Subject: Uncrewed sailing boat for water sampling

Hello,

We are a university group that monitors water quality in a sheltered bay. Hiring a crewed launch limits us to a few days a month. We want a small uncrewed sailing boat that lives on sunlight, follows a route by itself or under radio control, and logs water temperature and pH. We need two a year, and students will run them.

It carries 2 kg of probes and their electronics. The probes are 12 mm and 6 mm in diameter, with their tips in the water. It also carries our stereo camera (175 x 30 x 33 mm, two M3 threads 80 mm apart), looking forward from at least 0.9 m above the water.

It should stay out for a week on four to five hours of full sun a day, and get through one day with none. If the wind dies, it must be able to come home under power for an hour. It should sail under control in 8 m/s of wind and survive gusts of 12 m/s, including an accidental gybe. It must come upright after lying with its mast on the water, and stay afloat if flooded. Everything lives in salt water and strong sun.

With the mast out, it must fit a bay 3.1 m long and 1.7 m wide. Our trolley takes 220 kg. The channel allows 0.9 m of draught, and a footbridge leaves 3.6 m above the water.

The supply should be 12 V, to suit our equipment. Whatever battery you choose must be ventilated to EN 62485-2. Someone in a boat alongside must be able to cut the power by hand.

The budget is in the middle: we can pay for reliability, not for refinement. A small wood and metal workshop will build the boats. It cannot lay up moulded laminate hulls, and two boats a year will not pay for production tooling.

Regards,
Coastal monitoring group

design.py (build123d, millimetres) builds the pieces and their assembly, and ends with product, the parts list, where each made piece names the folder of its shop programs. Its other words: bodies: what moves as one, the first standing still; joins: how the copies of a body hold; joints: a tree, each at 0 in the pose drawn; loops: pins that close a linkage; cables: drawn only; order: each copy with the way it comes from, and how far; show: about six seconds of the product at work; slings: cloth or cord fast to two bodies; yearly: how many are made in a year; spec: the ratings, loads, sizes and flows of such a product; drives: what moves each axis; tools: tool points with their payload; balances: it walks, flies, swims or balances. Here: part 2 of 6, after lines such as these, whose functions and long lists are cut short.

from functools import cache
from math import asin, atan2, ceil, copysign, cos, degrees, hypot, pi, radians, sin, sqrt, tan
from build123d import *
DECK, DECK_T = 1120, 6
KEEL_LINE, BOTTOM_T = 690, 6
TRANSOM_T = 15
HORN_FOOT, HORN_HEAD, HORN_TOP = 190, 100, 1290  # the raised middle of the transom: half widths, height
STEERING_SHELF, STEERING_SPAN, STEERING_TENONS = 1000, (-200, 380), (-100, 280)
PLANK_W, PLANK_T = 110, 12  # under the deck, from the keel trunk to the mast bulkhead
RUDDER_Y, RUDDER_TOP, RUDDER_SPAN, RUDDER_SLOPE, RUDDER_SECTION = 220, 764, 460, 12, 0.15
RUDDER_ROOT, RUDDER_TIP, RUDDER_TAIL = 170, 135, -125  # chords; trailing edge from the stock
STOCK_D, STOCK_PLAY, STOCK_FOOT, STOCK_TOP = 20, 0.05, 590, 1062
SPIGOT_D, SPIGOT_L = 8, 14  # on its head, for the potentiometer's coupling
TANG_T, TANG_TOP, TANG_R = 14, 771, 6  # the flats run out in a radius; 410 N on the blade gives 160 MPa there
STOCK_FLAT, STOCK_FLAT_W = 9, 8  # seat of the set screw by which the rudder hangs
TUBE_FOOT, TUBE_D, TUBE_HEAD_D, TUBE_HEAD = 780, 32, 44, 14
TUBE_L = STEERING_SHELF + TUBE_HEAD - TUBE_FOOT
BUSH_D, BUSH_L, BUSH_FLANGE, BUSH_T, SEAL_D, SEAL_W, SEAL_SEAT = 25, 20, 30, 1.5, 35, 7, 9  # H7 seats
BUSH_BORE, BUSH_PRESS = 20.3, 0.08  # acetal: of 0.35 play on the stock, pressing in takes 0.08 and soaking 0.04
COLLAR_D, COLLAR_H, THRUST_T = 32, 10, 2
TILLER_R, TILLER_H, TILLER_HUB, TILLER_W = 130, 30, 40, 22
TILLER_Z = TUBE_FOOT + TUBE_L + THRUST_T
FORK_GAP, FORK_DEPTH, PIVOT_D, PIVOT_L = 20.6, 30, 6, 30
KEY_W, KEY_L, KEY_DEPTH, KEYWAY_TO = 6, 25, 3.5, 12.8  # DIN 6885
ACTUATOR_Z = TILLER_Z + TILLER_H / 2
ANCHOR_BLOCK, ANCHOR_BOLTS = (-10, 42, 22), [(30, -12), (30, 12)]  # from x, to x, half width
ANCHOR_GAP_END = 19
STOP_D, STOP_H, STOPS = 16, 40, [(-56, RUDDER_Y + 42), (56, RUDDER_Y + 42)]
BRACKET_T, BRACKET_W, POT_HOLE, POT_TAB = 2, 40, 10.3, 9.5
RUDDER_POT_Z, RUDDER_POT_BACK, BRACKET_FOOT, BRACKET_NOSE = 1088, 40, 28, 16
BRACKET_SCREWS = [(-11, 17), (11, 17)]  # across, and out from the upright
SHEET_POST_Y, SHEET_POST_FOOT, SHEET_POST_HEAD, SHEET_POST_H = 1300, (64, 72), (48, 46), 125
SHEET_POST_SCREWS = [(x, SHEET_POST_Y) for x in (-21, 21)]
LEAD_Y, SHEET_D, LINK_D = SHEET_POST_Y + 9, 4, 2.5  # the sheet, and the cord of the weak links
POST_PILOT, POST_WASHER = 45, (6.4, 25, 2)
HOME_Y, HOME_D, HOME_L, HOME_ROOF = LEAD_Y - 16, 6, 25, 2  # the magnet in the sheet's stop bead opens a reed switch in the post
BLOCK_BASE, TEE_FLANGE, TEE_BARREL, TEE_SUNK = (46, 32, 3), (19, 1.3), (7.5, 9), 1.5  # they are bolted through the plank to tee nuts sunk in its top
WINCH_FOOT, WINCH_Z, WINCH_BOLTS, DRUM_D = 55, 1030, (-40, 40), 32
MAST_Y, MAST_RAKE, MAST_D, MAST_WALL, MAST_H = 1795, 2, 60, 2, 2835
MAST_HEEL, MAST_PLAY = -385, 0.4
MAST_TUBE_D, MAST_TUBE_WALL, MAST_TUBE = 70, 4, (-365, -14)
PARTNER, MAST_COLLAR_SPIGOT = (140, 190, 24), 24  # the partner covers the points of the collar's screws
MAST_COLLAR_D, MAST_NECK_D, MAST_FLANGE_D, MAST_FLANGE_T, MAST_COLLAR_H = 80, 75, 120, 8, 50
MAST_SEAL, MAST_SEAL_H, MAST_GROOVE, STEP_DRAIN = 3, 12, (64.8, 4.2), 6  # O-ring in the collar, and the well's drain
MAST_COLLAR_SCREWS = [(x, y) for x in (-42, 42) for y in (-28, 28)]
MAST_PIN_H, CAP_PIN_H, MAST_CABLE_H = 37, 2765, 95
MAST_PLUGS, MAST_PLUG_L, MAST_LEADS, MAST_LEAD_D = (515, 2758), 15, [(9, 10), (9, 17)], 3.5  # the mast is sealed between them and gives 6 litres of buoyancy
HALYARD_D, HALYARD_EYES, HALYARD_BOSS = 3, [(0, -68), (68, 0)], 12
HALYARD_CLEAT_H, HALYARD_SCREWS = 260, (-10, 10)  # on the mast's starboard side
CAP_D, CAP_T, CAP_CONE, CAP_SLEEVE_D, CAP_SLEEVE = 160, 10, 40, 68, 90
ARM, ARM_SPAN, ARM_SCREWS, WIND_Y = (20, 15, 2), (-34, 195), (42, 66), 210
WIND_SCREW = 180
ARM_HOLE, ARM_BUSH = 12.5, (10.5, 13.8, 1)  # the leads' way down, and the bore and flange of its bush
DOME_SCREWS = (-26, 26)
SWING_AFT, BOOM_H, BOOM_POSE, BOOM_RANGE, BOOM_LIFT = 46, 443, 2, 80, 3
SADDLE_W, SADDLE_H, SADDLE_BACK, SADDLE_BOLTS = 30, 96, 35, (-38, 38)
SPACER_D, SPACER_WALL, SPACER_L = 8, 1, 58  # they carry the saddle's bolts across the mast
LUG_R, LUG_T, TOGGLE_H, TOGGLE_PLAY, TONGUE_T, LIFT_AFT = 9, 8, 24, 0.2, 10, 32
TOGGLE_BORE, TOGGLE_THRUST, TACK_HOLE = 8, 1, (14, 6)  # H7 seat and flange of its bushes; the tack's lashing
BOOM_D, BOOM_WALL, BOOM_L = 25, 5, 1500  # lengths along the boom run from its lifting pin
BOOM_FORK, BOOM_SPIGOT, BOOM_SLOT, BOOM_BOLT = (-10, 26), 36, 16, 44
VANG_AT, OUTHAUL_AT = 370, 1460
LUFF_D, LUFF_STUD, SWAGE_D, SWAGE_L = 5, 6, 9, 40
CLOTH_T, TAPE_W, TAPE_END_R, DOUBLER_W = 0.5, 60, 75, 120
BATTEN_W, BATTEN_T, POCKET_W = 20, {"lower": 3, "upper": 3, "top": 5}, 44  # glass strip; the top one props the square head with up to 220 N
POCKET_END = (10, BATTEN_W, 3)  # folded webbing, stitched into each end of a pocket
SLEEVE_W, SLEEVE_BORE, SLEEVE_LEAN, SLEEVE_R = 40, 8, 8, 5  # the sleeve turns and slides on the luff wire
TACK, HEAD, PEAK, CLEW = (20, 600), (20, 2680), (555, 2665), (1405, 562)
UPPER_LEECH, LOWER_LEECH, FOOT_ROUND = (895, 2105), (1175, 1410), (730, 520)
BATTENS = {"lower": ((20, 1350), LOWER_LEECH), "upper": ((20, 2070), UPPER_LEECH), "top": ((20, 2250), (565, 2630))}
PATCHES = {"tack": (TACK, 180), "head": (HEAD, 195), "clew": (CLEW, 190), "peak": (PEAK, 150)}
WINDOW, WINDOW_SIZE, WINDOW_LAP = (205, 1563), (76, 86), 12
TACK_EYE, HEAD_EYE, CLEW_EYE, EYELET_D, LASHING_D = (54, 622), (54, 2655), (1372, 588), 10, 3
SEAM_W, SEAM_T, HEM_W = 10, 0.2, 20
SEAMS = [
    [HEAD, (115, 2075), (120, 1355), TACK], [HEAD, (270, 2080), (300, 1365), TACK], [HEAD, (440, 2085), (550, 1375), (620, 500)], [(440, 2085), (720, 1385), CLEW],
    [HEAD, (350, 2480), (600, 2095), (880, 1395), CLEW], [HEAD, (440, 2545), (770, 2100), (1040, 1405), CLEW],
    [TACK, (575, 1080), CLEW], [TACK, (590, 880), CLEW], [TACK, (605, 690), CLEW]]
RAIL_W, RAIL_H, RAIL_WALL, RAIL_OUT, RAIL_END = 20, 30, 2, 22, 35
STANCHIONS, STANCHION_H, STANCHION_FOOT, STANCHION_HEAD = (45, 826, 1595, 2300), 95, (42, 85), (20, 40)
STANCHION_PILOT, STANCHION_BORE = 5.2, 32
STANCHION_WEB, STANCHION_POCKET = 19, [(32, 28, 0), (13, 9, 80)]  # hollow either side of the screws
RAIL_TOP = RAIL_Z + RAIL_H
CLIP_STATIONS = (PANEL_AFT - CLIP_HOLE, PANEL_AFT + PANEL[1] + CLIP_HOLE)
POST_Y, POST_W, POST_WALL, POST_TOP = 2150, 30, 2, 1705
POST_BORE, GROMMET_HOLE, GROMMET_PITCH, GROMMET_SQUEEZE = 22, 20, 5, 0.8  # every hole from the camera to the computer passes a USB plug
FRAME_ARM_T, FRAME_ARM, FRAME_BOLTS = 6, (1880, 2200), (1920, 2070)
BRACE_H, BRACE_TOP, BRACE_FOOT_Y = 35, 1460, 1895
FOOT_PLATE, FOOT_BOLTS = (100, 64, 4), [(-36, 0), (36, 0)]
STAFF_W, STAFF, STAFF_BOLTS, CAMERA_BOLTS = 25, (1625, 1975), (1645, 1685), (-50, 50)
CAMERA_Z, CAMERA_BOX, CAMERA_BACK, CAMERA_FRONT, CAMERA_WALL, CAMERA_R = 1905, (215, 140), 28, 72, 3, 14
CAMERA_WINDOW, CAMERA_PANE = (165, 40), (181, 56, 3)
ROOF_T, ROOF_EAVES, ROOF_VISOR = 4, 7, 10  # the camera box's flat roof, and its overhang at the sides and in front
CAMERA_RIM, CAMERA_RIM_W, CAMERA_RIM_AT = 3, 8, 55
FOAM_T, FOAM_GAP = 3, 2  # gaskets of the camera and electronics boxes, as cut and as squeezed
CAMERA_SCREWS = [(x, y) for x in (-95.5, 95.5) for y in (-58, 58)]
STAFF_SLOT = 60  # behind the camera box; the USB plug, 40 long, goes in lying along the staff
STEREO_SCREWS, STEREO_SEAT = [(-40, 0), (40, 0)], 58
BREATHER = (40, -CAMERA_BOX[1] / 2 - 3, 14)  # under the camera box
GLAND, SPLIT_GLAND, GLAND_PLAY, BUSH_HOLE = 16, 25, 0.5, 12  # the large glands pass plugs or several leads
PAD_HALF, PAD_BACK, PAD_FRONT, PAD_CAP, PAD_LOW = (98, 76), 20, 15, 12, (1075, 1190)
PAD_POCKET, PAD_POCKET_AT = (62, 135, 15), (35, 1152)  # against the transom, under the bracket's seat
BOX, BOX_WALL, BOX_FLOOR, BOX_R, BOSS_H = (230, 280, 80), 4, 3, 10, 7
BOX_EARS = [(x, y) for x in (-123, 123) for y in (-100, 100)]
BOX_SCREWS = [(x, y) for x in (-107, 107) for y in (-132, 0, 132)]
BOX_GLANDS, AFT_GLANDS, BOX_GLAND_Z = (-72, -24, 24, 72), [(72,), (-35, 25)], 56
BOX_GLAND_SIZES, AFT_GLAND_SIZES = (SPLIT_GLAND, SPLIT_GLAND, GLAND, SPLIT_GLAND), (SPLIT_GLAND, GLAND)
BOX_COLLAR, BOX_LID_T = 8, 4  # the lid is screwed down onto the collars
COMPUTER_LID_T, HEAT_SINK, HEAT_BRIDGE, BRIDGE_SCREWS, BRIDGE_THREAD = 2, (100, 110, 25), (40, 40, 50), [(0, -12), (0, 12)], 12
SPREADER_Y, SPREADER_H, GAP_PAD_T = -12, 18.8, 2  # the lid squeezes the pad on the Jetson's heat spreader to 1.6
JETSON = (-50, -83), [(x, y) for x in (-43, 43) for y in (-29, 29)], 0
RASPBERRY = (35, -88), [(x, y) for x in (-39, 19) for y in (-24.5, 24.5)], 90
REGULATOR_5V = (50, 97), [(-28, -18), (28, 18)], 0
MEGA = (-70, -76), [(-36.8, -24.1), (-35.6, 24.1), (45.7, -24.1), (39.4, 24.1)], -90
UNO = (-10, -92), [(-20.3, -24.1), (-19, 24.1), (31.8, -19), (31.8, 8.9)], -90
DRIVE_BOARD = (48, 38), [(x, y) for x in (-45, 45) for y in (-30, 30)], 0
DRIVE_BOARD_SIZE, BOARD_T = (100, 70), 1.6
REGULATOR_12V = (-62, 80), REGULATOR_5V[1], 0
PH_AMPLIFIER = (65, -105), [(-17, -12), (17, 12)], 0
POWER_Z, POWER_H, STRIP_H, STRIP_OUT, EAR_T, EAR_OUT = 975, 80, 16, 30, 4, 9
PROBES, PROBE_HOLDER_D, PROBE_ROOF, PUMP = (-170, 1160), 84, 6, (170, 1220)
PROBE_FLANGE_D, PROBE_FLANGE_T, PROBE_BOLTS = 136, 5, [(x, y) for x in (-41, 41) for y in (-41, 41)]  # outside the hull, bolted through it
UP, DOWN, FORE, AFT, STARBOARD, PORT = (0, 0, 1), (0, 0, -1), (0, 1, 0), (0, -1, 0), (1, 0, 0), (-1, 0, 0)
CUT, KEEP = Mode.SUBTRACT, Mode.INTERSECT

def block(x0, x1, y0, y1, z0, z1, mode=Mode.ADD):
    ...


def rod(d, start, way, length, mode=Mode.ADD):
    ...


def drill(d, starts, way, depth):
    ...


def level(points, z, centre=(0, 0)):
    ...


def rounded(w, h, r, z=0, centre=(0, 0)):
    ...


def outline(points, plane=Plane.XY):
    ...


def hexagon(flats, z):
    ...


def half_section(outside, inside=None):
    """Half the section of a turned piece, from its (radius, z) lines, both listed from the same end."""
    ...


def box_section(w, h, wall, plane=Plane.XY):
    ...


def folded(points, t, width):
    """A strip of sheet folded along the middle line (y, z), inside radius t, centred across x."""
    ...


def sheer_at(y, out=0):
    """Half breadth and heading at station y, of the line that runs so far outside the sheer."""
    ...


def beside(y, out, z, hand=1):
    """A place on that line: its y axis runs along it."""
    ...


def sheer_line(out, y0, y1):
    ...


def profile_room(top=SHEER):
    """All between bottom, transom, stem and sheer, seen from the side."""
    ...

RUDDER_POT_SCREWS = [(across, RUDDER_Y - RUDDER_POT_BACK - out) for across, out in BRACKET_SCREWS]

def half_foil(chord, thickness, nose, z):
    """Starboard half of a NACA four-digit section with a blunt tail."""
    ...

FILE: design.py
@cache
def make_starboard_blade():
    rise = tan(radians(RUDDER_SLOPE))
    with BuildPart() as blade:
        loft([half_foil(chord, RUDDER_SECTION, RUDDER_TAIL + chord, z) for chord, z in ((RUDDER_TIP, RUDDER_TOP + 30 - RUDDER_SPAN), (RUDDER_ROOT, RUDDER_TOP + 30))], ruled=True)
        extrude(outline([(-150, RUDDER_TOP + 150 * rise), (60, RUDDER_TOP - 60 * rise), (60, DECK), (-150, DECK)], Plane.YZ), 20, both=True, mode=CUT)
        with BuildSketch(Plane.YZ):
            with Locations((0, STOCK_FOOT - 6)):
                RectangleRounded(STOCK_D + 0.2, 250, 5, align=(Align.CENTER, Align.MIN))
        extrude(amount=TANG_T / 2 + 0.1, mode=CUT)
    return blade.part


def make_port_blade():
    with BuildPart() as blade:
        mirror(make_starboard_blade(), Plane.YZ)
    return blade.part


STOCK_R, STOCK_SHOULDER = (STOCK_D - STOCK_PLAY) / 2, STOCK_TOP - SPIGOT_L
STOCK_HEAD = [(STOCK_R, STOCK_SHOULDER - 1), (STOCK_R - 1, STOCK_SHOULDER), (SPIGOT_D / 2, STOCK_SHOULDER), (SPIGOT_D / 2, STOCK_TOP - 0.5), (SPIGOT_D / 2 - 0.5, STOCK_TOP)]


def make_rudder_stock():
    with BuildPart() as stock:
        revolve(half_section([(STOCK_R, STOCK_FOOT), *STOCK_HEAD]), Axis.Z)
        with BuildSketch(Plane.XZ):
            with Locations(*[(hand * (TANG_T + STOCK_D) / 2, TANG_TOP) for hand in (-1, 1)]):
                RectangleRounded(STOCK_D, TANG_TOP, TANG_R, align=(Align.CENTER, Align.MAX))
        extrude(amount=STOCK_D, both=True, mode=CUT)
        with BuildSketch(Plane.YZ.offset(STOCK_D / 2 - KEY_DEPTH)):
            with Locations((0, ACTUATOR_Z)):
                SlotOverall(KEY_L, KEY_W, rotation=90)
        extrude(amount=KEY_DEPTH, mode=CUT)
        block(-STOCK_D, -STOCK_FLAT, -STOCK_D, STOCK_D, ACTUATOR_Z - STOCK_FLAT_W / 2, ACTUATOR_Z + STOCK_FLAT_W / 2, CUT)
    return stock.part


TUBE_OUTSIDE = [(TUBE_D / 2 - 1, 0), (TUBE_D / 2, 1), (TUBE_D / 2, TUBE_L - TUBE_HEAD), (TUBE_HEAD_D / 2, TUBE_L - TUBE_HEAD), (TUBE_HEAD_D / 2, TUBE_L - 0.5), (TUBE_HEAD_D / 2 - 0.5, TUBE_L)]
TUBE_BORE = 22
TUBE_INSIDE = [
    (BUSH_D / 2 + 0.5, 0), (BUSH_D / 2, 0.5), (BUSH_D / 2, BUSH_L + 1), (TUBE_BORE / 2, BUSH_L + 1.5),
    (TUBE_BORE / 2, TUBE_L - SEAL_SEAT - BUSH_L - 1.5), (BUSH_D / 2, TUBE_L - SEAL_SEAT - BUSH_L - 1), (BUSH_D / 2, TUBE_L - SEAL_SEAT - 0.5),
    (BUSH_D / 2 + 0.5, TUBE_L - SEAL_SEAT), (SEAL_D / 2, TUBE_L - SEAL_SEAT), (SEAL_D / 2, TUBE_L - 0.8), (SEAL_D / 2 + 0.5, TUBE_L)]


def make_rudder_tube():
    with BuildPart() as tube:
        revolve(half_section(TUBE_OUTSIDE, TUBE_INSIDE), Axis.Z)
    return tube.part


BUSH_R = (BUSH_D + BUSH_PRESS) / 2
BUSH_OUTSIDE = [(BUSH_R - 0.5, -BUSH_L), (BUSH_R, 1.5 - BUSH_L), (BUSH_R, 0), (BUSH_FLANGE / 2, 0), (BUSH_FLANGE / 2, BUSH_T)]
BUSH_INSIDE = [(BUSH_BORE / 2 + 0.3, -BUSH_L), (BUSH_BORE / 2, 0.5 - BUSH_L), (BUSH_BORE / 2, BUSH_T - 0.5), (BUSH_BORE / 2 + 0.5, BUSH_T)]


@cache
def make_rudder_bush():
    with BuildPart() as bush:
        revolve(half_section(BUSH_OUTSIDE, BUSH_INSIDE), Axis.Z)
    return bush.part


def barrel(d, length, edge=0.5):
    return [(d / 2 - edge, 0), (d / 2, edge), (d / 2, length - edge), (d / 2 - edge, length)]


def bore(d, length):
    return [(d / 2, 0), (d / 2, length)]


def make_stock_collar():
    with BuildPart() as collar:
        revolve(half_section(barrel(COLLAR_D, COLLAR_H), bore(STOCK_D, COLLAR_H)), Axis.Z)
        drill(5, [(0, 0, COLLAR_H / 2)], STARBOARD, COLLAR_D)
    return collar.part


def make_thrust_washer():
    with BuildPart() as washer:
        rod(TUBE_HEAD_D, (0, 0, 0), UP, THRUST_T)
        drill(STOCK_D + 0.4, [(0, 0, 0)], UP, THRUST_T)
    return washer.part


def make_tiller():
    with BuildPart() as tiller:
        with BuildSketch() as plan:
            Circle(TILLER_HUB / 2)
            with Locations((0, TILLER_R / 2)):
                SlotCenterToCenter(TILLER_R, TILLER_W, rotation=90)
            fillet([v for v in plan.vertices() if 0 < v.Y < TILLER_HUB / 2], 20)
        extrude(amount=TILLER_H)
        with BuildSketch(Plane.YZ):
            with Locations((TILLER_R - FORK_DEPTH, TILLER_H / 2)):
                RectangleRounded(80, FORK_GAP, 6.5, align=(Align.MIN, Align.CENTER))
        extrude(amount=TILLER_W, both=True, mode=CUT)
        drill(STOCK_D, [(0, 0, 0)], UP, TILLER_H)
        drill(PIVOT_D, [(0, TILLER_R, 0)], UP, TILLER_H)
        block(0, KEYWAY_TO, -KEY_W / 2, KEY_W / 2, 0, TILLER_H, CUT)
        drill(6, [(0, 0, TILLER_H / 2)], PORT, TILLER_HUB)
    return tiller.part


ANCHOR_H = TILLER_Z + TILLER_H - STEERING_SHELF


def make_actuator_anchor():
    x0, x1, half = ANCHOR_BLOCK
    with BuildPart() as anchor:
        extrude(rounded(x1 - x0, 2 * half, 8, 0, ((x0 + x1) / 2, 0)), ANCHOR_H)
        with BuildSketch(Plane.XZ):
            with Locations((ANCHOR_GAP_END, ANCHOR_H - TILLER_H / 2)):
                RectangleRounded(60, FORK_GAP, 8.5, align=(Align.MAX, Align.CENTER))
        extrude(amount=half, both=True, mode=CUT)
        drill(PIVOT_D, [(0, 0, ANCHOR_H)], DOWN, PIVOT_L)
        drill(5, [(0, 0, 0)], UP, ANCHOR_H)
        drill(6.6, level(ANCHOR_BOLTS, 0), UP, ANCHOR_H)
    return anchor.part


@cache
def make_tiller_stop():
    with BuildPart() as stop:
        revolve(half_section(barrel(STOP_D, STOP_H), bore(6.6, STOP_H)), Axis.Z)
    return stop.part


RUDDER_POT_RISE = RUDDER_POT_Z - STEERING_SHELF
RUDDER_BRACKET = [(-RUDDER_POT_BACK - BRACKET_FOOT, BRACKET_T / 2), (-RUDDER_POT_BACK, BRACKET_T / 2), (-RUDDER_POT_BACK, RUDDER_POT_RISE - BRACKET_T / 2), (BRACKET_NOSE, RUDDER_POT_RISE - BRACKET_T / 2)]
WINCH_BRACKET = [(-BRACKET_FOOT, BRACKET_T / 2), (0, BRACKET_T / 2), (0, WINCH_FOOT + BRACKET_NOSE)]


def make_rudder_pot_bracket():
    with BuildPart() as bracket:
        add(folded(RUDDER_BRACKET, BRACKET_T, BRACKET_W))
        drill(4.5, level(RUDDER_POT_SCREWS, 0, (0, -RUDDER_Y)), UP, BRACKET_T)
        drill(POT_HOLE, [(0, 0, RUDDER_POT_RISE)], DOWN, BRACKET_T)
        drill(3, [(0, POT_TAB, RUDDER_POT_RISE)], DOWN, BRACKET_T)
    return bracket.part


def make_winch_pot_bracket():
    with BuildPart() as bracket:
        add(folded(WINCH_BRACKET, BRACKET_T, BRACKET_W))
        drill(4.5, [(across, -out, 0) for across, out in BRACKET_SCREWS], UP, BRACKET_T)
        drill(POT_HOLE, [(0, -BRACKET_T / 2, WINCH_FOOT)], FORE, BRACKET_T)
        drill(3, [(POT_TAB, -BRACKET_T / 2, WINCH_FOOT)], FORE, BRACKET_T)
    return bracket.part


LEAD_H, LEAD_D, LEAD_SEAT = 8, 14, 22
LEAD_OUTSIDE = [(LEAD_D / 2 - 0.5, -LEAD_SEAT), (LEAD_D / 2, 0.5 - LEAD_SEAT), (LEAD_D / 2, 0), (10, 0), (10, 5), (8.5, LEAD_H)]
LEAD_INSIDE = [(4.5, -LEAD_SEAT), (4, 1 - LEAD_SEAT), (4, LEAD_H - 6), (5, LEAD_H - 2), (7.5, LEAD_H)]


def make_sheet_post():
    lead, home = LEAD_Y - SHEET_POST_Y, HOME_Y - SHEET_POST_Y
    with BuildPart() as post:
        loft([rounded(*SHEET_POST_FOOT, 16), rounded(*SHEET_POST_HEAD, 14, SHEET_POST_H)], ruled=True)
        fillet(post.edges().group_by(Axis.Z)[-1], 3)
        drill(11, [(0, lead, 0)], UP, SHEET_POST_H)
        drill(LEAD_D + 0.3, [(0, lead, SHEET_POST_H)], DOWN, LEAD_SEAT + 1)
        drill(HOME_D + 0.3, [(0, home, 0)], UP, SHEET_POST_H - HOME_ROOF)
        drill(18, [(0, home - 5, 0)], UP, SHEET_POST_H - HOME_L)
        drill(STANCHION_PILOT, [(x, 0, 0) for x, _ in SHEET_POST_SCREWS], UP, POST_PILOT)
    return post.part


def make_sheet_lead():
    with BuildPart() as lead:
        revolve(half_section(LEAD_OUTSIDE, LEAD_INSIDE), Axis.Z)
    return lead.part


# ---- Rig
MAST = Location((0, MAST_Y, DECK), (MAST_RAKE, 0, 0))
MAST_UP = (0, -sin(radians(MAST_RAKE)), cos(radians(MAST_RAKE)))
SWING = MAST * Location((0, -SWING_AFT, 0), (0, 0, -BOOM_POSE))
BOOM = SWING * Location((0, -LIFT_AFT, BOOM_H), (90, 0, 0))  # z runs aft along the boom, y up
SAIL = SWING * Plane((0, 0, 0), x_dir=AFT, z_dir=PORT).location  # x aft, y up, z to port


def up_mast(h):
    """The mast's middle, so far along it from the deck."""
    return Vector(MAST_UP) * h


def make_mast():
    with BuildPart() as mast:
        with BuildSketch(Plane.XY.offset(MAST_HEEL)):
            Circle(MAST_D / 2)
            Circle(MAST_D / 2 - MAST_WALL, mode=CUT)
        extrude(amount=MAST_H - MAST_HEEL)
        drill(6.6, [(-MAST_D, 0, h) for h in (MAST_PIN_H, CAP_PIN_H)], STARBOARD, 2 * MAST_D)
        drill(5.5, [(0, -MAST_D, BOOM_H + h) for h in SADDLE_BOLTS], FORE, 2 * MAST_D)
        drill(SPACER_D + 0.2, [(0, 0, BOOM_H + h) for h in SADDLE_BOLTS], FORE, MAST_D)
        drill(BUSH_HOLE, [(0, 0, MAST_CABLE_H)], STARBOARD, MAST_D)
        drill(3.5, [(0, 0, HALYARD_CLEAT_H + h) for h in HALYARD_SCREWS], STARBOARD, MAST_D)
    return mast.part


def make_mast_dam():
    """Bonded into the mast with sealant, a bead of which is run round its top through the bolt's holes."""
    d = MAST_D - 2 * MAST_WALL - MAST_PLAY
    with BuildPart() as dam:
        rod(d, (0, 0, 0), DOWN, MAST_PLUG_L)
        chamfer(dam.edges().filter_by(GeomType.CIRCLE), 1)
        drill(d - 6, [(0, 0, -4)], DOWN, MAST_PLUG_L)
    return dam.part


def make_mast_plug():
    """Bonded into the mast with sealant, which also closes round the two leads."""
    with BuildPart() as plug:
        add(make_mast_dam())
        drill(MAST_LEAD_D + 0.3, level(MAST_LEADS, 0), DOWN, MAST_PLUG_L)
    return plug.part


def lead_in(d, mouth, flare, length):
    """Cuts a cone at the upper mouth of a bore along the mast."""
    add(Solid.make_cone(d / 2, d / 2 + flare, length, Plane(up_mast(mouth - length), z_dir=MAST_UP)), mode=CUT)


SPACER_START = -sqrt((MAST_D / 2 - MAST_WALL) ** 2 - (SPACER_D / 2) ** 2)


@cache
def make_mast_spacer():
    with BuildPart() as spacer:
        rod(SPACER_D, (0, 0, 0), UP, SPACER_L)
        drill(SPACER_D - 2 * SPACER_WALL, [(0, 0, 0)], UP, SPACER_L)
    return spacer.part


def make_mast_tube():
    with BuildPart() as tube:
        with BuildSketch(Plane.XY.offset(MAST_TUBE[0])):
            Circle(MAST_TUBE_D / 2)
            Circle(MAST_TUBE_D / 2 - MAST_TUBE_WALL, mode=CUT)
        extrude(amount=MAST_TUBE[1] - MAST_TUBE[0])
    return tube.part


def make_mast_step():
    heel = up_mast(MAST_HEEL)
    with BuildPart() as step:
        loft([rounded(130, 120, 20, heel.Z - 40, (0, heel.Y)), rounded(88, 88, 40, heel.Z + 45, (0, heel.Y))], ruled=True)
        add(Pos(0, -MAST_Y, -DECK) * profile_room(), mode=KEEP)
        drill(MAST_D + MAST_PLAY, [heel], MAST_UP, 80)
        drill(MAST_TUBE_D + 0.3, [up_mast(MAST_TUBE[0])], MAST_UP, 80)
        lead_in(MAST_D + MAST_PLAY, MAST_TUBE[0], 2, 5)
        drill(STEP_DRAIN, [heel + Vector(0, 0, 1)], AFT, 80)
    return step.part


def make_mast_collar():
    with BuildPart() as collar:
        rod(MAST_FLANGE_D, (0, 0, 0), UP, MAST_FLANGE_T)
        chamfer(collar.edges().group_by(Axis.Z)[-1], 2)
        rod(MAST_COLLAR_D, (0, 0, 0), DOWN, MAST_COLLAR_SPIGOT)
        rod(MAST_NECK_D, up_mast(3), MAST_UP, MAST_COLLAR_H - 3)
        drill(MAST_D + MAST_PLAY, [up_mast(-60)], MAST_UP, 120)
        lead_in(MAST_D + MAST_PLAY, MAST_COLLAR_H, 2, 3)
        drill(MAST_GROOVE[0], [up_mast(MAST_SEAL_H - MAST_GROOVE[1] / 2)], MAST_UP, MAST_GROOVE[1])
        drill(MAST_TUBE_D + 1, [up_mast(MAST_TUBE[1] - 40)], MAST_UP, 40.2)
        drill(6.6, [up_mast(MAST_PIN_H) - Vector(MAST_D, 0, 0)], STARBOARD, 2 * MAST_D)
        drill(4.5, level(MAST_COLLAR_SCREWS, 0), UP, MAST_FLANGE_T)
    return collar.part


def make_masthead_cap():
    r, sleeve = CAP_D / 2, CAP_SLEEVE_D / 2
    with BuildPart() as cap:
        revolve(half_section([(sleeve, -CAP_SLEEVE), (sleeve, -CAP_CONE), (r - 30, -12), (r - 3, 0), (r, 3), (r, CAP_T - 2), (r - 2, CAP_T)]), Axis.Z)
        for point in level(HALYARD_EYES, 1):
            rod(14, point, DOWN, HALYARD_BOSS + 1)
        drill(6.3, level(HALYARD_EYES, CAP_T), DOWN, CAP_T + HALYARD_BOSS)
        drill(MAST_D + MAST_PLAY, [(0, 0, 0)], DOWN, CAP_SLEEVE)
        drill(14, [(0, 0, 0)], UP, CAP_T)
        drill(LUFF_STUD + 0.3, [(0, -SWING_AFT, CAP_T)], DOWN, CAP_CONE + CAP_T)
        drill(6.6, [(-MAST_D, 0, CAP_PIN_H - MAST_H)], STARBOARD, 2 * MAST_D)
        drill(3.4, [(0, y, CAP_T) for y in ARM_SCREWS], DOWN, 12)
    return cap.part


def make_masthead_arm():
    w, h, wall = ARM
    with BuildPart() as arm:
        extrude(box_section(w, h, wall, Plane.XZ.offset(-ARM_SPAN[0])), ARM_SPAN[1] - ARM_SPAN[0], FORE)
        drill(ARM_HOLE, [(0, 0, h / 2)], DOWN, h)
        drill(3.2, [(0, WIND_SCREW, h / 2)], DOWN, wall)
        drill(4.5, [(0, y, h / 2) for y in ARM_SCREWS], DOWN, h)
        drill(2.4, [(0, y, h / 2) for y in DOME_SCREWS], DOWN, wall)
    return arm.part


LUG_IN = TOGGLE_H / 2 + TOGGLE_THRUST + TOGGLE_PLAY


def make_gooseneck_saddle():
    with BuildPart() as saddle:
        block(-SADDLE_W / 2, SADDLE_W / 2, -SADDLE_BACK, -20, -SADDLE_H / 2, SADDLE_H / 2)
        for z in (LUG_IN, -LUG_IN - LUG_T):
            block(-LUG_R, LUG_R, -SWING_AFT, -SADDLE_BACK, z, z + LUG_T)
            rod(2 * LUG_R, (0, -SWING_AFT, z), UP, LUG_T)
        drill(MAST_D, [(0, 0, -SADDLE_H)], UP, 2 * SADDLE_H)
        drill(LUFF_STUD + 0.1, [(0, -SWING_AFT, -SADDLE_H)], UP, 2 * SADDLE_H)
        drill(5.5, [(0, 0, h) for h in SADDLE_BOLTS], AFT, SWING_AFT)
    return saddle.part


def make_gooseneck_toggle():
    with BuildPart() as toggle:
        with BuildSketch(Plane.XY.offset(-TOGGLE_H / 2)) as plan:
            Circle(LUG_R)
            Rectangle(TONGUE_T, LIFT_AFT + LUG_R, align=(Align.CENTER, Align.MAX))
            fillet([v for v in plan.vertices() if -LUG_R < v.Y < -1], 4.5)
        extrude(amount=TOGGLE_H)
        drill(TOGGLE_BORE, [(0, 0, -TOGGLE_H)], UP, 2 * TOGGLE_H)
        drill(PIVOT_D + 0.1, [(-TONGUE_T, -LIFT_AFT, 0)], STARBOARD, 2 * TONGUE_T)
        drill(4, [(-TONGUE_T, -TACK_HOLE[0], TACK_HOLE[1])], STARBOARD, 2 * TONGUE_T)
    return toggle.part


BOOM_BORE = BOOM_D - 2 * BOOM_WALL
FORK_FLATS = 20
FORK_OUTSIDE = [(BOOM_D / 2 - 1, BOOM_FORK[0]), (BOOM_D / 2, BOOM_FORK[0] + 1), (BOOM_D / 2, BOOM_FORK[1]), (BOOM_BORE / 2 - 0.1, BOOM_FORK[1]),
                (BOOM_BORE / 2 - 0.1, BOOM_FORK[1] + BOOM_SPIGOT - 1), (BOOM_BORE / 2 - 1.1, BOOM_FORK[1] + BOOM_SPIGOT)]
PLUG_OUTSIDE = [(BOOM_BORE / 2 - 1, -20), (BOOM_BORE / 2 - 0.1, -18), (BOOM_BORE / 2 - 0.1, 0), (14, 0), (14, 10), (11, 14)]


def make_boom_fork():
    with BuildPart() as fork:
        revolve(half_section(FORK_OUTSIDE), Axis.Z)
        block(-TONGUE_T / 2 - 0.2, TONGUE_T / 2 + 0.2, -BOOM_D, BOOM_D, BOOM_FORK[0], BOOM_SLOT - 5, CUT)
        block(FORK_FLATS / 2, BOOM_D, -BOOM_D, BOOM_D, BOOM_FORK[0], BOOM_SLOT - 5, CUT)
        block(-BOOM_D, -FORK_FLATS / 2, -BOOM_D, BOOM_D, BOOM_FORK[0], BOOM_SLOT - 5, CUT)
        drill(PIVOT_D, [(-BOOM_D, 0, 0)], STARBOARD, 2 * BOOM_D)
        drill(5.5, [(0, -BOOM_D, BOOM_BOLT)], FORE, 2 * BOOM_D)
    return fork.part


def make_boom():
    with BuildPart() as boom:
        with BuildSketch(Plane.XY.offset(BOOM_FORK[1])):
            Circle(BOOM_D / 2)
            Circle(BOOM_BORE / 2, mode=CUT)
        extrude(amount=BOOM_L - BOOM_FORK[1])
        drill(5.5, [(0, -BOOM_D, BOOM_BOLT)], FORE, 2 * BOOM_D)
        drill(6.2, [(0, -BOOM_D, OUTHAUL_AT)], FORE, 2 * BOOM_D)
    return boom.part


def make_boom_plug():
    with BuildPart() as plug:
        revolve(half_section(PLUG_OUTSIDE), Axis.Z)
    return plug.part


@cache
def sail_plan():
    with BuildSketch() as plan:
        with BuildLine():
            Polyline(TACK, HEAD, PEAK, UPPER_LEECH, LOWER_LEECH, CLEW)
            ThreePointArc(CLEW, FOOT_ROUND, TACK)
        make_face()
        with Locations(TACK_EYE, HEAD_EYE, CLEW_EYE):
            Circle(EYELET_D / 2 + 0.45, mode=CUT)
    return plan.sketch


def make_sail():
    with BuildPart() as sail:
        with BuildSketch():
            add(sail_plan())
            with Locations(WINDOW):
                Ellipse(*WINDOW_SIZE, mode=CUT)
        extrude(amount=CLOTH_T / 2, both=True)
    return sail.part


@cache
def behind_sleeve():
    with BuildSketch() as cloth:
        add(sail_plan())
        Rectangle(2 * SLEEVE_W + 1, 2 * MAST_H, mode=CUT)
    return cloth.sketch


SLEEVE_SLANT = (SLEEVE_BORE / 2 * cos(radians(SLEEVE_LEAN)) - CLOTH_T / 2 - (SLEEVE_R + CLOTH_T) * (1 - cos(radians(SLEEVE_LEAN)))) / sin(radians(SLEEVE_LEAN))
SLEEVE_LEG = SLEEVE_W - (SLEEVE_BORE / 2 + SLEEVE_R + CLOTH_T) * sin(radians(SLEEVE_LEAN)) - SLEEVE_SLANT * cos(radians(SLEEVE_LEAN))


def make_luff_sleeve():
    with BuildPart() as sleeve:
        with BuildSketch(Plane.XZ.offset(-TACK[1])):
            with BuildLine():
                ends = []
                for skin in (0, CLOTH_T):
                    loop = CenterArc((0, 0), SLEEVE_BORE / 2 + skin, 180, -90 - SLEEVE_LEAN)
                    slant = PolarLine(loop @ 1, SLEEVE_SLANT, -SLEEVE_LEAN)
                    ease = JernArc(slant @ 1, slant % 1, SLEEVE_R + CLOTH_T - skin, SLEEVE_LEAN)
                    ends.append(PolarLine(ease @ 1, SLEEVE_LEG, 0) @ 1)
                Line(*ends)
                mirror(about=Plane.XZ)
            make_face()
        extrude(amount=HEAD[1] - TACK[1], dir=FORE)
    return sleeve.part


OUTHAUL = Vector(LIFT_AFT + OUTHAUL_AT, BOOM_H + BOOM_D / 2 + 14) - Vector(CLEW_EYE)

DOWNHAUL = Vector(TACK_HOLE[0], BOOM_H + TACK_HOLE[1]) - Vector(TACK_EYE)


def make_clew_lashing():
    """A loop of cord through the eyelet and the boom's eye, which carries the boom."""
    start, end, r = 2.7, OUTHAUL.length - 5.4, 5
    with BuildPart() as lashing:
        with BuildLine(Plane.XZ) as loop:
            for x, turn in ((start + r, 90), (end - r, 270)):
                CenterArc((x, 0), r, turn, 180)
            for z in (-r, r):
                Line((start + r, z), (end - r, z))
        with BuildSketch(Plane(loop.wire() @ 0, z_dir=loop.wire() % 0)):
            Circle(LASHING_D / 2)
        sweep(path=loop.wire())
    return lashing.part


def make_tack_lashing():
    """A loop of cord through the eyelet and the toggle, against which the halyard stretches the luff."""
    start, end = (EYELET_D - LASHING_D) / 2, DOWNHAUL.length - 0.5
    with BuildPart() as lashing:
        with BuildSketch(Plane.XZ, mode=Mode.PRIVATE) as loop:
            with Locations(((start + end) / 2, 0)):
                RectangleRounded(end - start, TONGUE_T + 5, 2.5)
        path = loop.sketch.wire()
        with BuildSketch(Plane(path @ 0, z_dir=path % 0)):
            Circle(LASHING_D / 2)
        sweep(path=path)
    return lashing.part


def make_seam_tape():
    """The laps of the radial panels, and the hems of head, leech and foot, are tapes on one cloth"""
    with BuildPart() as tape:
        with BuildSketch():
            edge = sail_plan().face().outer_wire()
            add(Face(edge, [edge.offset_2d(-HEM_W)]))
            for a, b in [(Vector(a), Vector(b)) for seam in SEAMS for a, b in zip(seam, seam[1:])]:
                with Locations(Location((a + b) / 2, (0, 0, degrees(atan2(b.Y - a.Y, b.X - a.X))))):
                    Rectangle((b - a).length + SEAM_W, SEAM_W)
            with Locations(TACK, HEAD, CLEW):
                Circle(TAPE_END_R)
            add(behind_sleeve(), mode=KEEP)
        extrude(amount=SEAM_T)
    return tape.part


def make_sail_window():
    with BuildPart() as window:
        with BuildSketch():
            Ellipse(*(r + WINDOW_LAP for r in WINDOW_SIZE))
        extrude(amount=CLOTH_T)
    return window.part


def corner_patch(corner):
    centre, radius = PATCHES[corner]
    with BuildPart() as patch:
        with BuildSketch():
            with Locations(centre):
                Circle(radius)
            add(behind_sleeve(), mode=KEEP)
        extrude(amount=CLOTH_T)
    return patch.part


def batten_place(name):
    (x0, y0), (x1, y1) = BATTENS[name]
    return Location(((x0 + x1) / 2, (y0 + y1) / 2, 0), (0, 0, degrees(atan2(y1 - y0, x1 - x0)))), hypot(x1 - x0, y1 - y0)


@cache
def tape_plan(name):
    """The strip under a batten. The level ones widen into a patch at each end; the top one ends at the peak's patch."""
    place, length = batten_place(name)
    with BuildSketch() as plan:
        with Locations(place):
            Rectangle(length + 100, TAPE_W)
        if name == "top":
            with Locations(PEAK):
                Circle(PATCHES["peak"][1] + 0.5, mode=CUT)
        else:
            with Locations((SLEEVE_W, BATTENS[name][0][1]), BATTENS[name][1]):
                Circle(TAPE_END_R)
        add(behind_sleeve(), mode=KEEP)
    return plan.sketch


def batten_tape(name):
    with BuildPart() as tape:
        extrude(tape_plan(name), CLOTH_T)
    return tape.part


def make_luff_doubler():
    (_, low), (foot, head) = BATTENS["upper"][0], BATTENS["top"]
    with BuildPart() as doubler:
        with BuildSketch():
            Polygon((foot[0], low), (head[0], low), head, foot, align=None)
            Rectangle(2 * DOUBLER_W, 2 * MAST_H, mode=KEEP)
            add([tape_plan("upper"), tape_plan("top")], mode=CUT)
            add(behind_sleeve(), mode=KEEP)
        extrude(amount=CLOTH_T)
    return doubler.part


def batten_length(name):
    return round(batten_place(name)[1], -1) - 60


def batten(name):
    with BuildPart() as strip:
        with BuildSketch():
            SlotOverall(batten_length(name) - 2 * POCKET_END[0], BATTEN_W)
        extrude(amount=BATTEN_T[name])
    return strip.part


def pocket_line(name):
    side, low = (BATTEN_W + CLOTH_T) / 2 + 0.2, CLOTH_T / 2
    half = [(POCKET_W / 2, low), (side, low), (side, low + BATTEN_T[name])]
    return [(-y, z) for y, z in half] + half[::-1]


def batten_pocket(name):
    return folded(pocket_line(name), CLOTH_T, batten_length(name))


def make_pocket_end():
    with BuildPart() as webbing:
        with BuildSketch():
            Rectangle(*POCKET_END[:2])
        extrude(amount=POCKET_END[2])
    return webbing.part


def pocket_ends():
    return [batten_place(name)[0] * Pos(hand * (batten_length(name) - POCKET_END[0]) / 2, 0) for name in BATTENS for hand in (-1, 1)]


def make_tack_patch():
    return corner_patch("tack")


def make_head_patch():
    return corner_patch("head")


def make_clew_patch():
    return corner_patch("clew")


def make_peak_patch():
    return corner_patch("peak")


def make_lower_tape():
    return batten_tape("lower")


def make_upper_tape():
    return batten_tape("upper")


def make_top_tape():
    return batten_tape("top")


def make_lower_pocket():
    return batten_pocket("lower")


def make_upper_pocket():
    return batten_pocket("upper")


def make_top_pocket():
    return batten_pocket("top")


# ---- Rails and bow frame
def rail_strip(out0, out1, y0, y1, straight):
    """Plan of a bar that follows the sheer between two offsets, with a straight length at each end."""
    middle = (out0 + out1) / 2
    edges, ends = [], []
    for out in (out0, out1):
        a, b = (beside(y, middle, 0) * Pos(out - middle, 0, 0) for y in (y0, y1))
        tips = [(a * Pos(0, -straight, 0)).position, (b * Pos(0, straight, 0)).position]
        edges += [*sheer_line(out, a.position.Y, b.position.Y), Edge.make_line(a.position, tips[0]), Edge.make_line(b.position, tips[1])]
        ends.append(tips)
    return Face(Wire(edges + [Edge.make_line(p, q) for p, q in zip(*ends)]))


RAIL_HOLES = [(sheer_at(y, RAIL_OUT)[0], y) for y in STANCHIONS + CLIP_STATIONS]
FRAME_ARM_OUT = RAIL_OUT - RAIL_W / 2 - FRAME_ARM_T / 2


def across_rail(y, out, z=0, hand=1):
    """Start and outward way of a bolt through the rail at station y, so far outside the rail's middle."""
    place = beside(y, RAIL_OUT, z, hand)
    return (place * Pos(hand * out, 0, 0)).position, Plane(place).x_dir * hand


@cache
def make_rail():
    half, ends = RAIL_W / 2, (STANCHIONS[0], STANCHIONS[-1])
    with BuildPart() as rail:
        extrude(rail_strip(RAIL_OUT - half, RAIL_OUT + half, *ends, RAIL_END), RAIL_H / 2, both=True)
        extrude(rail_strip(RAIL_OUT - half + RAIL_WALL, RAIL_OUT + half - RAIL_WALL, *ends, RAIL_END + 1), RAIL_H / 2 - RAIL_WALL, both=True, mode=CUT)
        drill(6.6, level(RAIL_HOLES, RAIL_H), DOWN, 2 * RAIL_H)
        for y in FRAME_BOLTS:
            rod(6.6, *across_rail(y, -RAIL_W), 2 * RAIL_W, CUT)
    return rail.part


@cache
def make_stanchion():
    with BuildPart() as stanchion:
        loft([rounded(*STANCHION_FOOT, 9), rounded(*STANCHION_HEAD, 5, STANCHION_H)], ruled=True)
        for hand in (-1, 1):
            loft([rounded(w, l, 4, z, (0, hand * (STANCHION_WEB + l) / 2)) for w, l, z in STANCHION_POCKET], ruled=True, mode=CUT)
        drill(STANCHION_PILOT, [(0, 0, 0)], UP, STANCHION_BORE)
        drill(STANCHION_PILOT, [(0, 0, STANCHION_H)], DOWN, STANCHION_BORE)
    return stanchion.part


FRAME_ARM_END = 20


@cache
def make_frame_arm():
    with BuildPart() as arm:
        extrude(rail_strip(FRAME_ARM_OUT - FRAME_ARM_T / 2, FRAME_ARM_OUT + FRAME_ARM_T / 2, *FRAME_ARM, FRAME_ARM_END), RAIL_H / 2, both=True)
        for y in FRAME_BOLTS:
            rod(6.6, *across_rail(y, -RAIL_W), RAIL_W, CUT)
    return arm.part


CROSSBAR_HALF, CROSSBAR_MITRE = sheer_at(POST_Y, FRAME_ARM_OUT - FRAME_ARM_T / 2 - 0.15)


def make_crossbar():
    half, slant = CROSSBAR_HALF, POST_W * tan(radians(CROSSBAR_MITRE))
    with BuildPart() as bar:
        extrude(box_section(POST_W, POST_W, POST_WALL, Plane.YZ), half + POST_W, both=True)
        extrude(outline([(-half - slant, -POST_W), (half + slant, -POST_W), (half - slant, POST_W), (slant - half, POST_W)]), POST_W, both=True, mode=KEEP)
        drill(GROMMET_HOLE, [(0, 0, 0)], DOWN, POST_W)
        drill(4, [(x, 0, 0) for x in (-POST_W, POST_W)], DOWN, POST_W)  # drains
        drill(POST_BORE, [(0, 0, 0)], UP, POST_W)
    return bar.part


def make_bow_post():
    with BuildPart() as post:
        extrude(box_section(POST_W, POST_W, POST_WALL, Plane.XY.offset(RAIL_TOP)), POST_TOP - RAIL_TOP)
        drill(5.5, [(0, 0, z) for z in STAFF_BOLTS], FORE, POST_W)
        drill(10.5, [(0, 0, z) for z in STAFF_BOLTS], AFT, POST_W)  # the bolts' heads pass through and bear on the staff
    return post.part


BRACE_RUN, BRACE_RISE = POST_Y - POST_W / 2 - BRACE_FOOT_Y, BRACE_TOP - DECK - FOOT_PLATE[2]
BRACE_L, BRACE_LEAN = hypot(BRACE_RUN, BRACE_RISE), degrees(atan2(BRACE_RUN, BRACE_RISE))


def make_post_brace():
    foot, head = BRACE_H * tan(radians(BRACE_LEAN)), BRACE_H / tan(radians(BRACE_LEAN))
    with BuildPart() as brace:
        extrude(box_section(POST_W, BRACE_H, POST_WALL, Plane.XY.offset(-60)), BRACE_L + 120)
        extrude(outline([(-BRACE_H, -foot), (BRACE_H, foot), (BRACE_H, BRACE_L - head), (-BRACE_H, BRACE_L + head)], Plane.YZ), POST_W, both=True, mode=KEEP)
    return brace.part


def make_brace_foot():
    w, l, t = FOOT_PLATE
    with BuildPart() as foot:
        extrude(rounded(w, l, 10), t)
        drill(6.6, level(FOOT_BOLTS + [(0, 0)], 0), UP, t)  # the middle hole vents the brace
    return foot.part


def make_camera_staff():
    with BuildPart() as staff:
        extrude(box_section(STAFF_W, STAFF_W, POST_WALL, Plane.XY.offset(STAFF[0])), STAFF[1] - STAFF[0])
        drill(5.5, [(0, -STAFF_W, z) for z in STAFF_BOLTS + tuple(CAMERA_Z + h for h in CAMERA_BOLTS)], FORE, 2 * STAFF_W)
        with BuildSketch(Plane.XZ):
            with Locations((0, CAMERA_Z)):
                SlotOverall(STAFF_SLOT, GROMMET_HOLE, rotation=90)
        extrude(amount=STAFF_W, dir=FORE, mode=CUT)
    return staff.part


def camera_seat(z, play=0):
    """The ring under the front's wall, which holds the gasket."""
    w, h = CAMERA_BOX
    with BuildSketch(Plane.XY.offset(z)) as seat:
        RectangleRounded(w + 1.6 - play, h + 1.6 - play, CAMERA_R + 0.8 - play / 2)
        RectangleRounded(w - 2 * CAMERA_WALL - 0.6 + play, h - 2 * CAMERA_WALL - 0.6 + play, CAMERA_R - CAMERA_WALL - 0.3 + play / 2, mode=CUT)
    return seat.sketch


def make_camera_gasket():
    with BuildPart() as gasket:
        extrude(camera_seat(0, 0.2), FOAM_T)
    return gasket.part


def camera_roof():
    w, h = CAMERA_BOX
    return rounded(w + 2 * ROOF_EAVES, ROOF_T + 1, 1.5, 0, (0, (h + ROOF_T - 1) / 2))


def make_camera_back():
    w, h = CAMERA_BOX
    with BuildPart() as back:
        extrude(rounded(w + 6, h + 6, CAMERA_R + 3), CAMERA_BACK)
        fillet(back.edges().group_by(Axis.Z)[0], 3)
        extrude(camera_roof(), CAMERA_BACK)
        extrude(rounded(w - 2 * CAMERA_WALL, h - 2 * CAMERA_WALL, CAMERA_R - CAMERA_WALL, CAMERA_WALL + 1), CAMERA_BACK, mode=CUT)
        for x, y in CAMERA_SCREWS:
            rod(20, (x, y, 2), UP, CAMERA_BACK - 2)
        for x, y in STEREO_SCREWS:
            rod(14, (x, y, 2), UP, STEREO_SEAT - 2)
        extrude(camera_seat(CAMERA_BACK), -FOAM_GAP, mode=CUT)
        drill(4.5, level(CAMERA_SCREWS, 0), UP, CAMERA_BACK)
        drill(7.6, level(STEREO_SCREWS, 0), UP, STEREO_SEAT - 5)
        drill(3.4, level(STEREO_SCREWS, 0), UP, STEREO_SEAT)
        drill(5.5, [(0, y, 0) for y in CAMERA_BOLTS], UP, 10)
        drill(GROMMET_HOLE, [(0, 0, 0)], UP, 10)
        drill(5, [BREATHER], FORE, 10)
    return back.part


def make_camera_front():
    w, h = CAMERA_BOX
    with BuildPart() as front:
        extrude(rounded(w, h, CAMERA_R), CAMERA_FRONT)
        fillet(front.edges().group_by(Axis.Z)[-1], 8)
        extrude(rounded(w + 2 * CAMERA_RIM, h + 2 * CAMERA_RIM, CAMERA_R + CAMERA_RIM, CAMERA_RIM_AT), CAMERA_RIM_W)
        extrude(camera_roof(), CAMERA_FRONT + ROOF_VISOR)
        with BuildPart(mode=CUT) as room:
            extrude(rounded(w - 2 * CAMERA_WALL, h - 2 * CAMERA_WALL, CAMERA_R - CAMERA_WALL), CAMERA_FRONT - CAMERA_WALL)
            fillet(room.edges().group_by(Axis.Z)[-1], 5)
        for x, y in CAMERA_SCREWS:
            rod(19, (x, y, 0), UP, 24)
        drill(3.4, level(CAMERA_SCREWS, 0), UP, 16)
        extrude(rounded(*CAMERA_WINDOW, 12, CAMERA_FRONT), -CAMERA_WALL, mode=CUT)
    return front.part


def make_camera_pane():
    with BuildPart() as pane:
        extrude(rounded(*CAMERA_PANE[:2], 15), CAMERA_PANE[2])
    return pane.part


def make_transom_pad():
    top = HORN_TOP + PAD_CAP
    with BuildPart() as pad:
        with BuildSketch(Plane.XZ.offset(PAD_BACK)) as face:
            Polygon((-PAD_HALF[1], PAD_LOW[0]), (PAD_HALF[1], PAD_LOW[0]), (PAD_HALF[0], top), (-PAD_HALF[0], top), align=None)
            fillet(face.vertices(), 6)
        extrude(amount=-(PAD_BACK + TRANSOM_T + PAD_FRONT))
        block(-200, 200, 0, TRANSOM_T + 0.3, 0, HORN_TOP, CUT)
        block(-200, 200, 0, 100, 0, PAD_LOW[1], CUT)
        with BuildSketch(Plane.XZ):
            with Locations(*[(hand * PAD_POCKET_AT[0], PAD_POCKET_AT[1]) for hand in (-1, 1)]):
                RectangleRounded(*PAD_POCKET[:2], 8)
        extrude(amount=PAD_POCKET[2], mode=CUT)
    return pad.part


# ---- Electronics boxes
def box_posts(z):
    with BuildSketch(Plane.XY.offset(z)) as rim:
        RectangleRounded(*BOX[:2], BOX_R)
        RectangleRounded(BOX[0] - 2 * BOX_WALL, BOX[1] - 2 * BOX_WALL, BOX_R - BOX_WALL, mode=CUT)
        with Locations(*BOX_SCREWS):
            Circle(7)
        fillet([v for v in rim.vertices() if abs(v.X) < BOX[0] / 2 - 1 and abs(v.Y) < BOX[1] / 2 - 1 and min(hypot(v.X - x, v.Y - y) for x, y in BOX_SCREWS) < 7.01
                and min(BOX[0] / 2 - abs(v.X), BOX[1] / 2 - abs(v.Y)) < BOX_WALL + 0.01], 3)
    return rim.sketch


def board_place(board, z):
    centre, _, turn = board
    return Location((*centre, z), (0, 0, turn))


def gland_seats(k):
    """Of box k: each gland's size, its place across, and its wall, fore (1) or aft (-1)."""
    return [(d, x, 1) for d, x in zip(BOX_GLAND_SIZES, BOX_GLANDS)] + [(AFT_GLAND_SIZES[k], x, -1) for x in AFT_GLANDS[k]]


def electronics_box(boards, glands):
    w, l, h = BOX
    with BuildPart() as box:
        extrude(rounded(w, l, BOX_R), BOX_FLOOR)
        extrude(box_posts(0), h)
        for x, y in BOX_EARS:
            extrude(rounded(26, 24, 4, 0, (x - copysign(5, x), y)), EAR_T)
        bosses = [(board_place(board, BOX_FLOOR + BOSS_H) * Pos(*hole)).position for board in boards for hole in board[1]]
        for point in bosses:
            rod(6, point, DOWN, BOSS_H)
        drill(1.8, bosses, DOWN, BOSS_H + 1)
        drill(4.5, level(BOX_EARS, 0), UP, EAR_T)
        for point in level(BOX_SCREWS, h):
            rod(BOX_COLLAR, point, UP, FOAM_GAP)
        drill(3.4, level(BOX_SCREWS, h + FOAM_GAP), DOWN, 15)
        for d, x, wall in glands:
            drill(d + GLAND_PLAY, [(x, wall * l / 2, BOX_GLAND_Z)], (0, -wall, 0), BOX_WALL)
    return box.part


def make_computer_box():
    return electronics_box([JETSON, RASPBERRY, REGULATOR_5V], gland_seats(0))


def make_control_box():
    return electronics_box([MEGA, UNO, DRIVE_BOARD, REGULATOR_12V, PH_AMPLIFIER], gland_seats(1))


@cache
def make_box_gasket():
    with BuildPart() as gasket:
        extrude(box_posts(0), FOAM_T)
        drill(BOX_COLLAR + 0.3, level(BOX_SCREWS, 0), UP, FOAM_T)
    return gasket.part


def lid_plate(t, holes):
    with BuildPart() as lid:
        extrude(rounded(*BOX[:2], BOX_R), t)
        drill(4.5, holes, UP, t)
    return lid.part


def make_box_lid():
    return lid_plate(BOX_LID_T, level(BOX_SCREWS, 0))


SPREADER = (JETSON[0][0], JETSON[0][1] + SPREADER_Y)


def make_computer_lid():
    """The bridge leads the Jetson's 15 W into it. With its heat sink it sheds 1.1 W/K and the walls 0.5, so 25 W warm the box by 16 K."""
    return lid_plate(COMPUTER_LID_T, level(BOX_SCREWS, 0) + level(BRIDGE_SCREWS, 0, SPREADER))


def make_heat_bridge():
    w, l, h = HEAT_BRIDGE
    with BuildPart() as bridge:
        block(-w / 2, w / 2, -l / 2, l / 2, -h, 0)
        drill(4, level(BRIDGE_SCREWS, 0), DOWN, BRIDGE_THREAD)
        drill(3.3, level(BRIDGE_SCREWS, 0), DOWN, BRIDGE_THREAD + 1.4)
    return bridge.part


def make_drive_board():
    with BuildPart() as board:
        extrude(rounded(*DRIVE_BOARD_SIZE, 3), BOARD_T)
        drill(2.7, level(DRIVE_BOARD[1], 0), UP, BOARD_T)
    return board.part


PH_PROBE, THERMOMETER = (-18, 12, 20), (22, 6, 12)  # x in the holder, diameter, thread of its gland; a socket spanner fits over each locknut


def make_probe_holder():
    r, flange, under = PROBE_HOLDER_D / 2, PROBE_FLANGE_D / 2, -BOTTOM_T - PROBE_FLANGE_T
    with BuildPart() as holder:
        revolve(half_section([(r - 1, -60), (r, -59), (r, under), (flange - 3, under), (flange, under + 3), (flange, -BOTTOM_T), (r, -BOTTOM_T), (r, PROBE_ROOF - 1), (r - 1, PROBE_ROOF)]), Axis.Z)
        drill(PROBE_HOLDER_D - 8, [(0, 0, 0)], DOWN, 60)
        for way in (STARBOARD, FORE):
            drill(28, [Vector(0, 0, -36) - Vector(way) * 2 * r], way, 4 * r)
        for x, _, gland in (PH_PROBE, THERMOMETER):
            drill(gland + 0.5, [(x, 0, 0)], UP, PROBE_ROOF)
        drill(5.5, level(PROBE_BOLTS, under), UP, PROBE_FLANGE_T)
    return holder.part


# ---- Standard fasteners, stainless
HEADS = {3: (5.5, 5.5, 2.4), 4: (7, 7, 3.2), 5: (8.5, 8, 4.7), 6: (10, 10, 5.2), 8: (13, 13, 6.8), 10: (16, 16, 8.4)}  # socket head, across flats, nut height
LARGE = {4: (4.3, 12, 1), 5: (5.3, 20, 1.2), 6: (6.4, 18, 1.6), 8: (8.4, 24, 2)}  # washers on wood and thin walls: hole, outside, thickness
NYLON = {3: (3.2, 7, 0.5), 4: (4.3, 9, 0.8), 5: (5.3, 10, 1), 6: (6.4, 12, 1.6)}
PAN_HEADS = {2.2: (4.2, 1.8), 2.9: (5.5, 2.4), 4.2: (8, 3.5), 6.3: (12, 5.2)}


def shank(d, length):
    return [(d / 2 - 0.6, -length), (d / 2, 0.6 - length), (d / 2, 0)]


@cache
def socket_screw(d, length):
    r = HEADS[d][0] / 2
    with BuildPart() as screw:
        revolve(half_section(shank(d, length) + [(r, 0), (r, 0.9 * d), (r - 0.1 * d, d)]), Axis.Z)
        extrude(hexagon(0.8 * d, d), -0.55 * d, mode=CUT)
    return screw.part


@cache
def button_screw(d, length):
    r, h = (9.5 if d == 5 else 10.5) / 2, 0.55 * d
    with BuildPart() as screw:
        revolve(half_section(shank(d, length) + [(r, 0), (r, 0.15 * h), (0.9 * r, 0.45 * h), (0.48 * r, h)]), Axis.Z)
        extrude(hexagon(0.62 * d, h), -0.65 * h, mode=CUT)
    return screw.part


@cache
def hex_bolt(d, length):
    with BuildPart() as bolt:
        revolve(half_section(shank(d, length)), Axis.Z)
        extrude(hexagon(HEADS[d][1], 0), round(0.65 * d, 1))
    return bolt.part


@cache
def tapping_screw(d, length):
    head, h = PAN_HEADS[d]
    with BuildPart() as screw:
        revolve(half_section([(0.1 * d, -length), (d / 2, 0.8 * d - length), (d / 2, 0), (head / 2, 0), (head / 2, 0.58 * h), (0.33 * head, h)]), Axis.Z)
    return screw.part


@cache
def set_screw(d, length):
    with BuildPart() as screw:
        revolve(half_section([(0.38 * d, -length), (d / 2, 0.12 * d - length), (d / 2, 0)]), Axis.Z)
        extrude(hexagon(d / 2, 0), -0.4 * length, mode=CUT)
    return screw.part


@cache
def shoulder_screw(length):
    with BuildPart() as screw:
        revolve(half_section([(2, -length - 9.5), (2.5, -length - 9), (2.5, -length), (2.98, -length), (2.98, 0), (5, 0), (5, 4.5)]), Axis.Z)
        extrude(hexagon(3, 4.5), -2.5, mode=CUT)
    return screw.part


@cache
def lock_nut(d):
    _, flats, h = HEADS[d]
    with BuildPart() as nut:
        extrude(hexagon(flats, 0), h)
        rod(0.9 * flats, (0, 0, h), UP, 1.8 if d == 4 else 0.3 * d)
        drill(d, [(0, 0, 0)], UP, 2 * h)
    return nut.part


@cache
def washer(hole, outside, t):
    with BuildPart() as ring:
        rod(outside, (0, 0, 0), UP, t)
        drill(hole, [(0, 0, 0)], UP, t)
    return ring.part


@cache
def make_eye_bolt():
    with BuildPart() as eye:
        revolve(half_section(shank(6, 35) + [(6, 0), (6, 2), (2, 5)]), Axis.Z)
        with Locations(Location((0, 0, 14), (0, 90, 0))):
            Torus(9.5, 2.5)
    return eye.part


@cache
def make_wood_insert():
    with BuildPart() as insert:
        revolve(half_section(shank(10, 12), bore(5, -12)[::-1]), Axis.Z)
        extrude(hexagon(5.2, 0), -3.5, mode=CUT)
    return insert.part


@cache
def make_tee_nut():
    """Its prongs are left undrawn"""
    with BuildPart() as nut:
        rod(TEE_FLANGE[0], (0, 0, 0), UP, TEE_FLANGE[1])
        rod(TEE_BARREL[0], (0, 0, 0), DOWN, TEE_BARREL[1])
        drill(6, [(0, 0, TEE_FLANGE[1])], DOWN, PLANK_T)
    return nut.part


GLAND_FLATS = {12: (15, 17), 16: (19, 22), 20: (24, 26), 25: (29, 32)}  # of gland and locknut
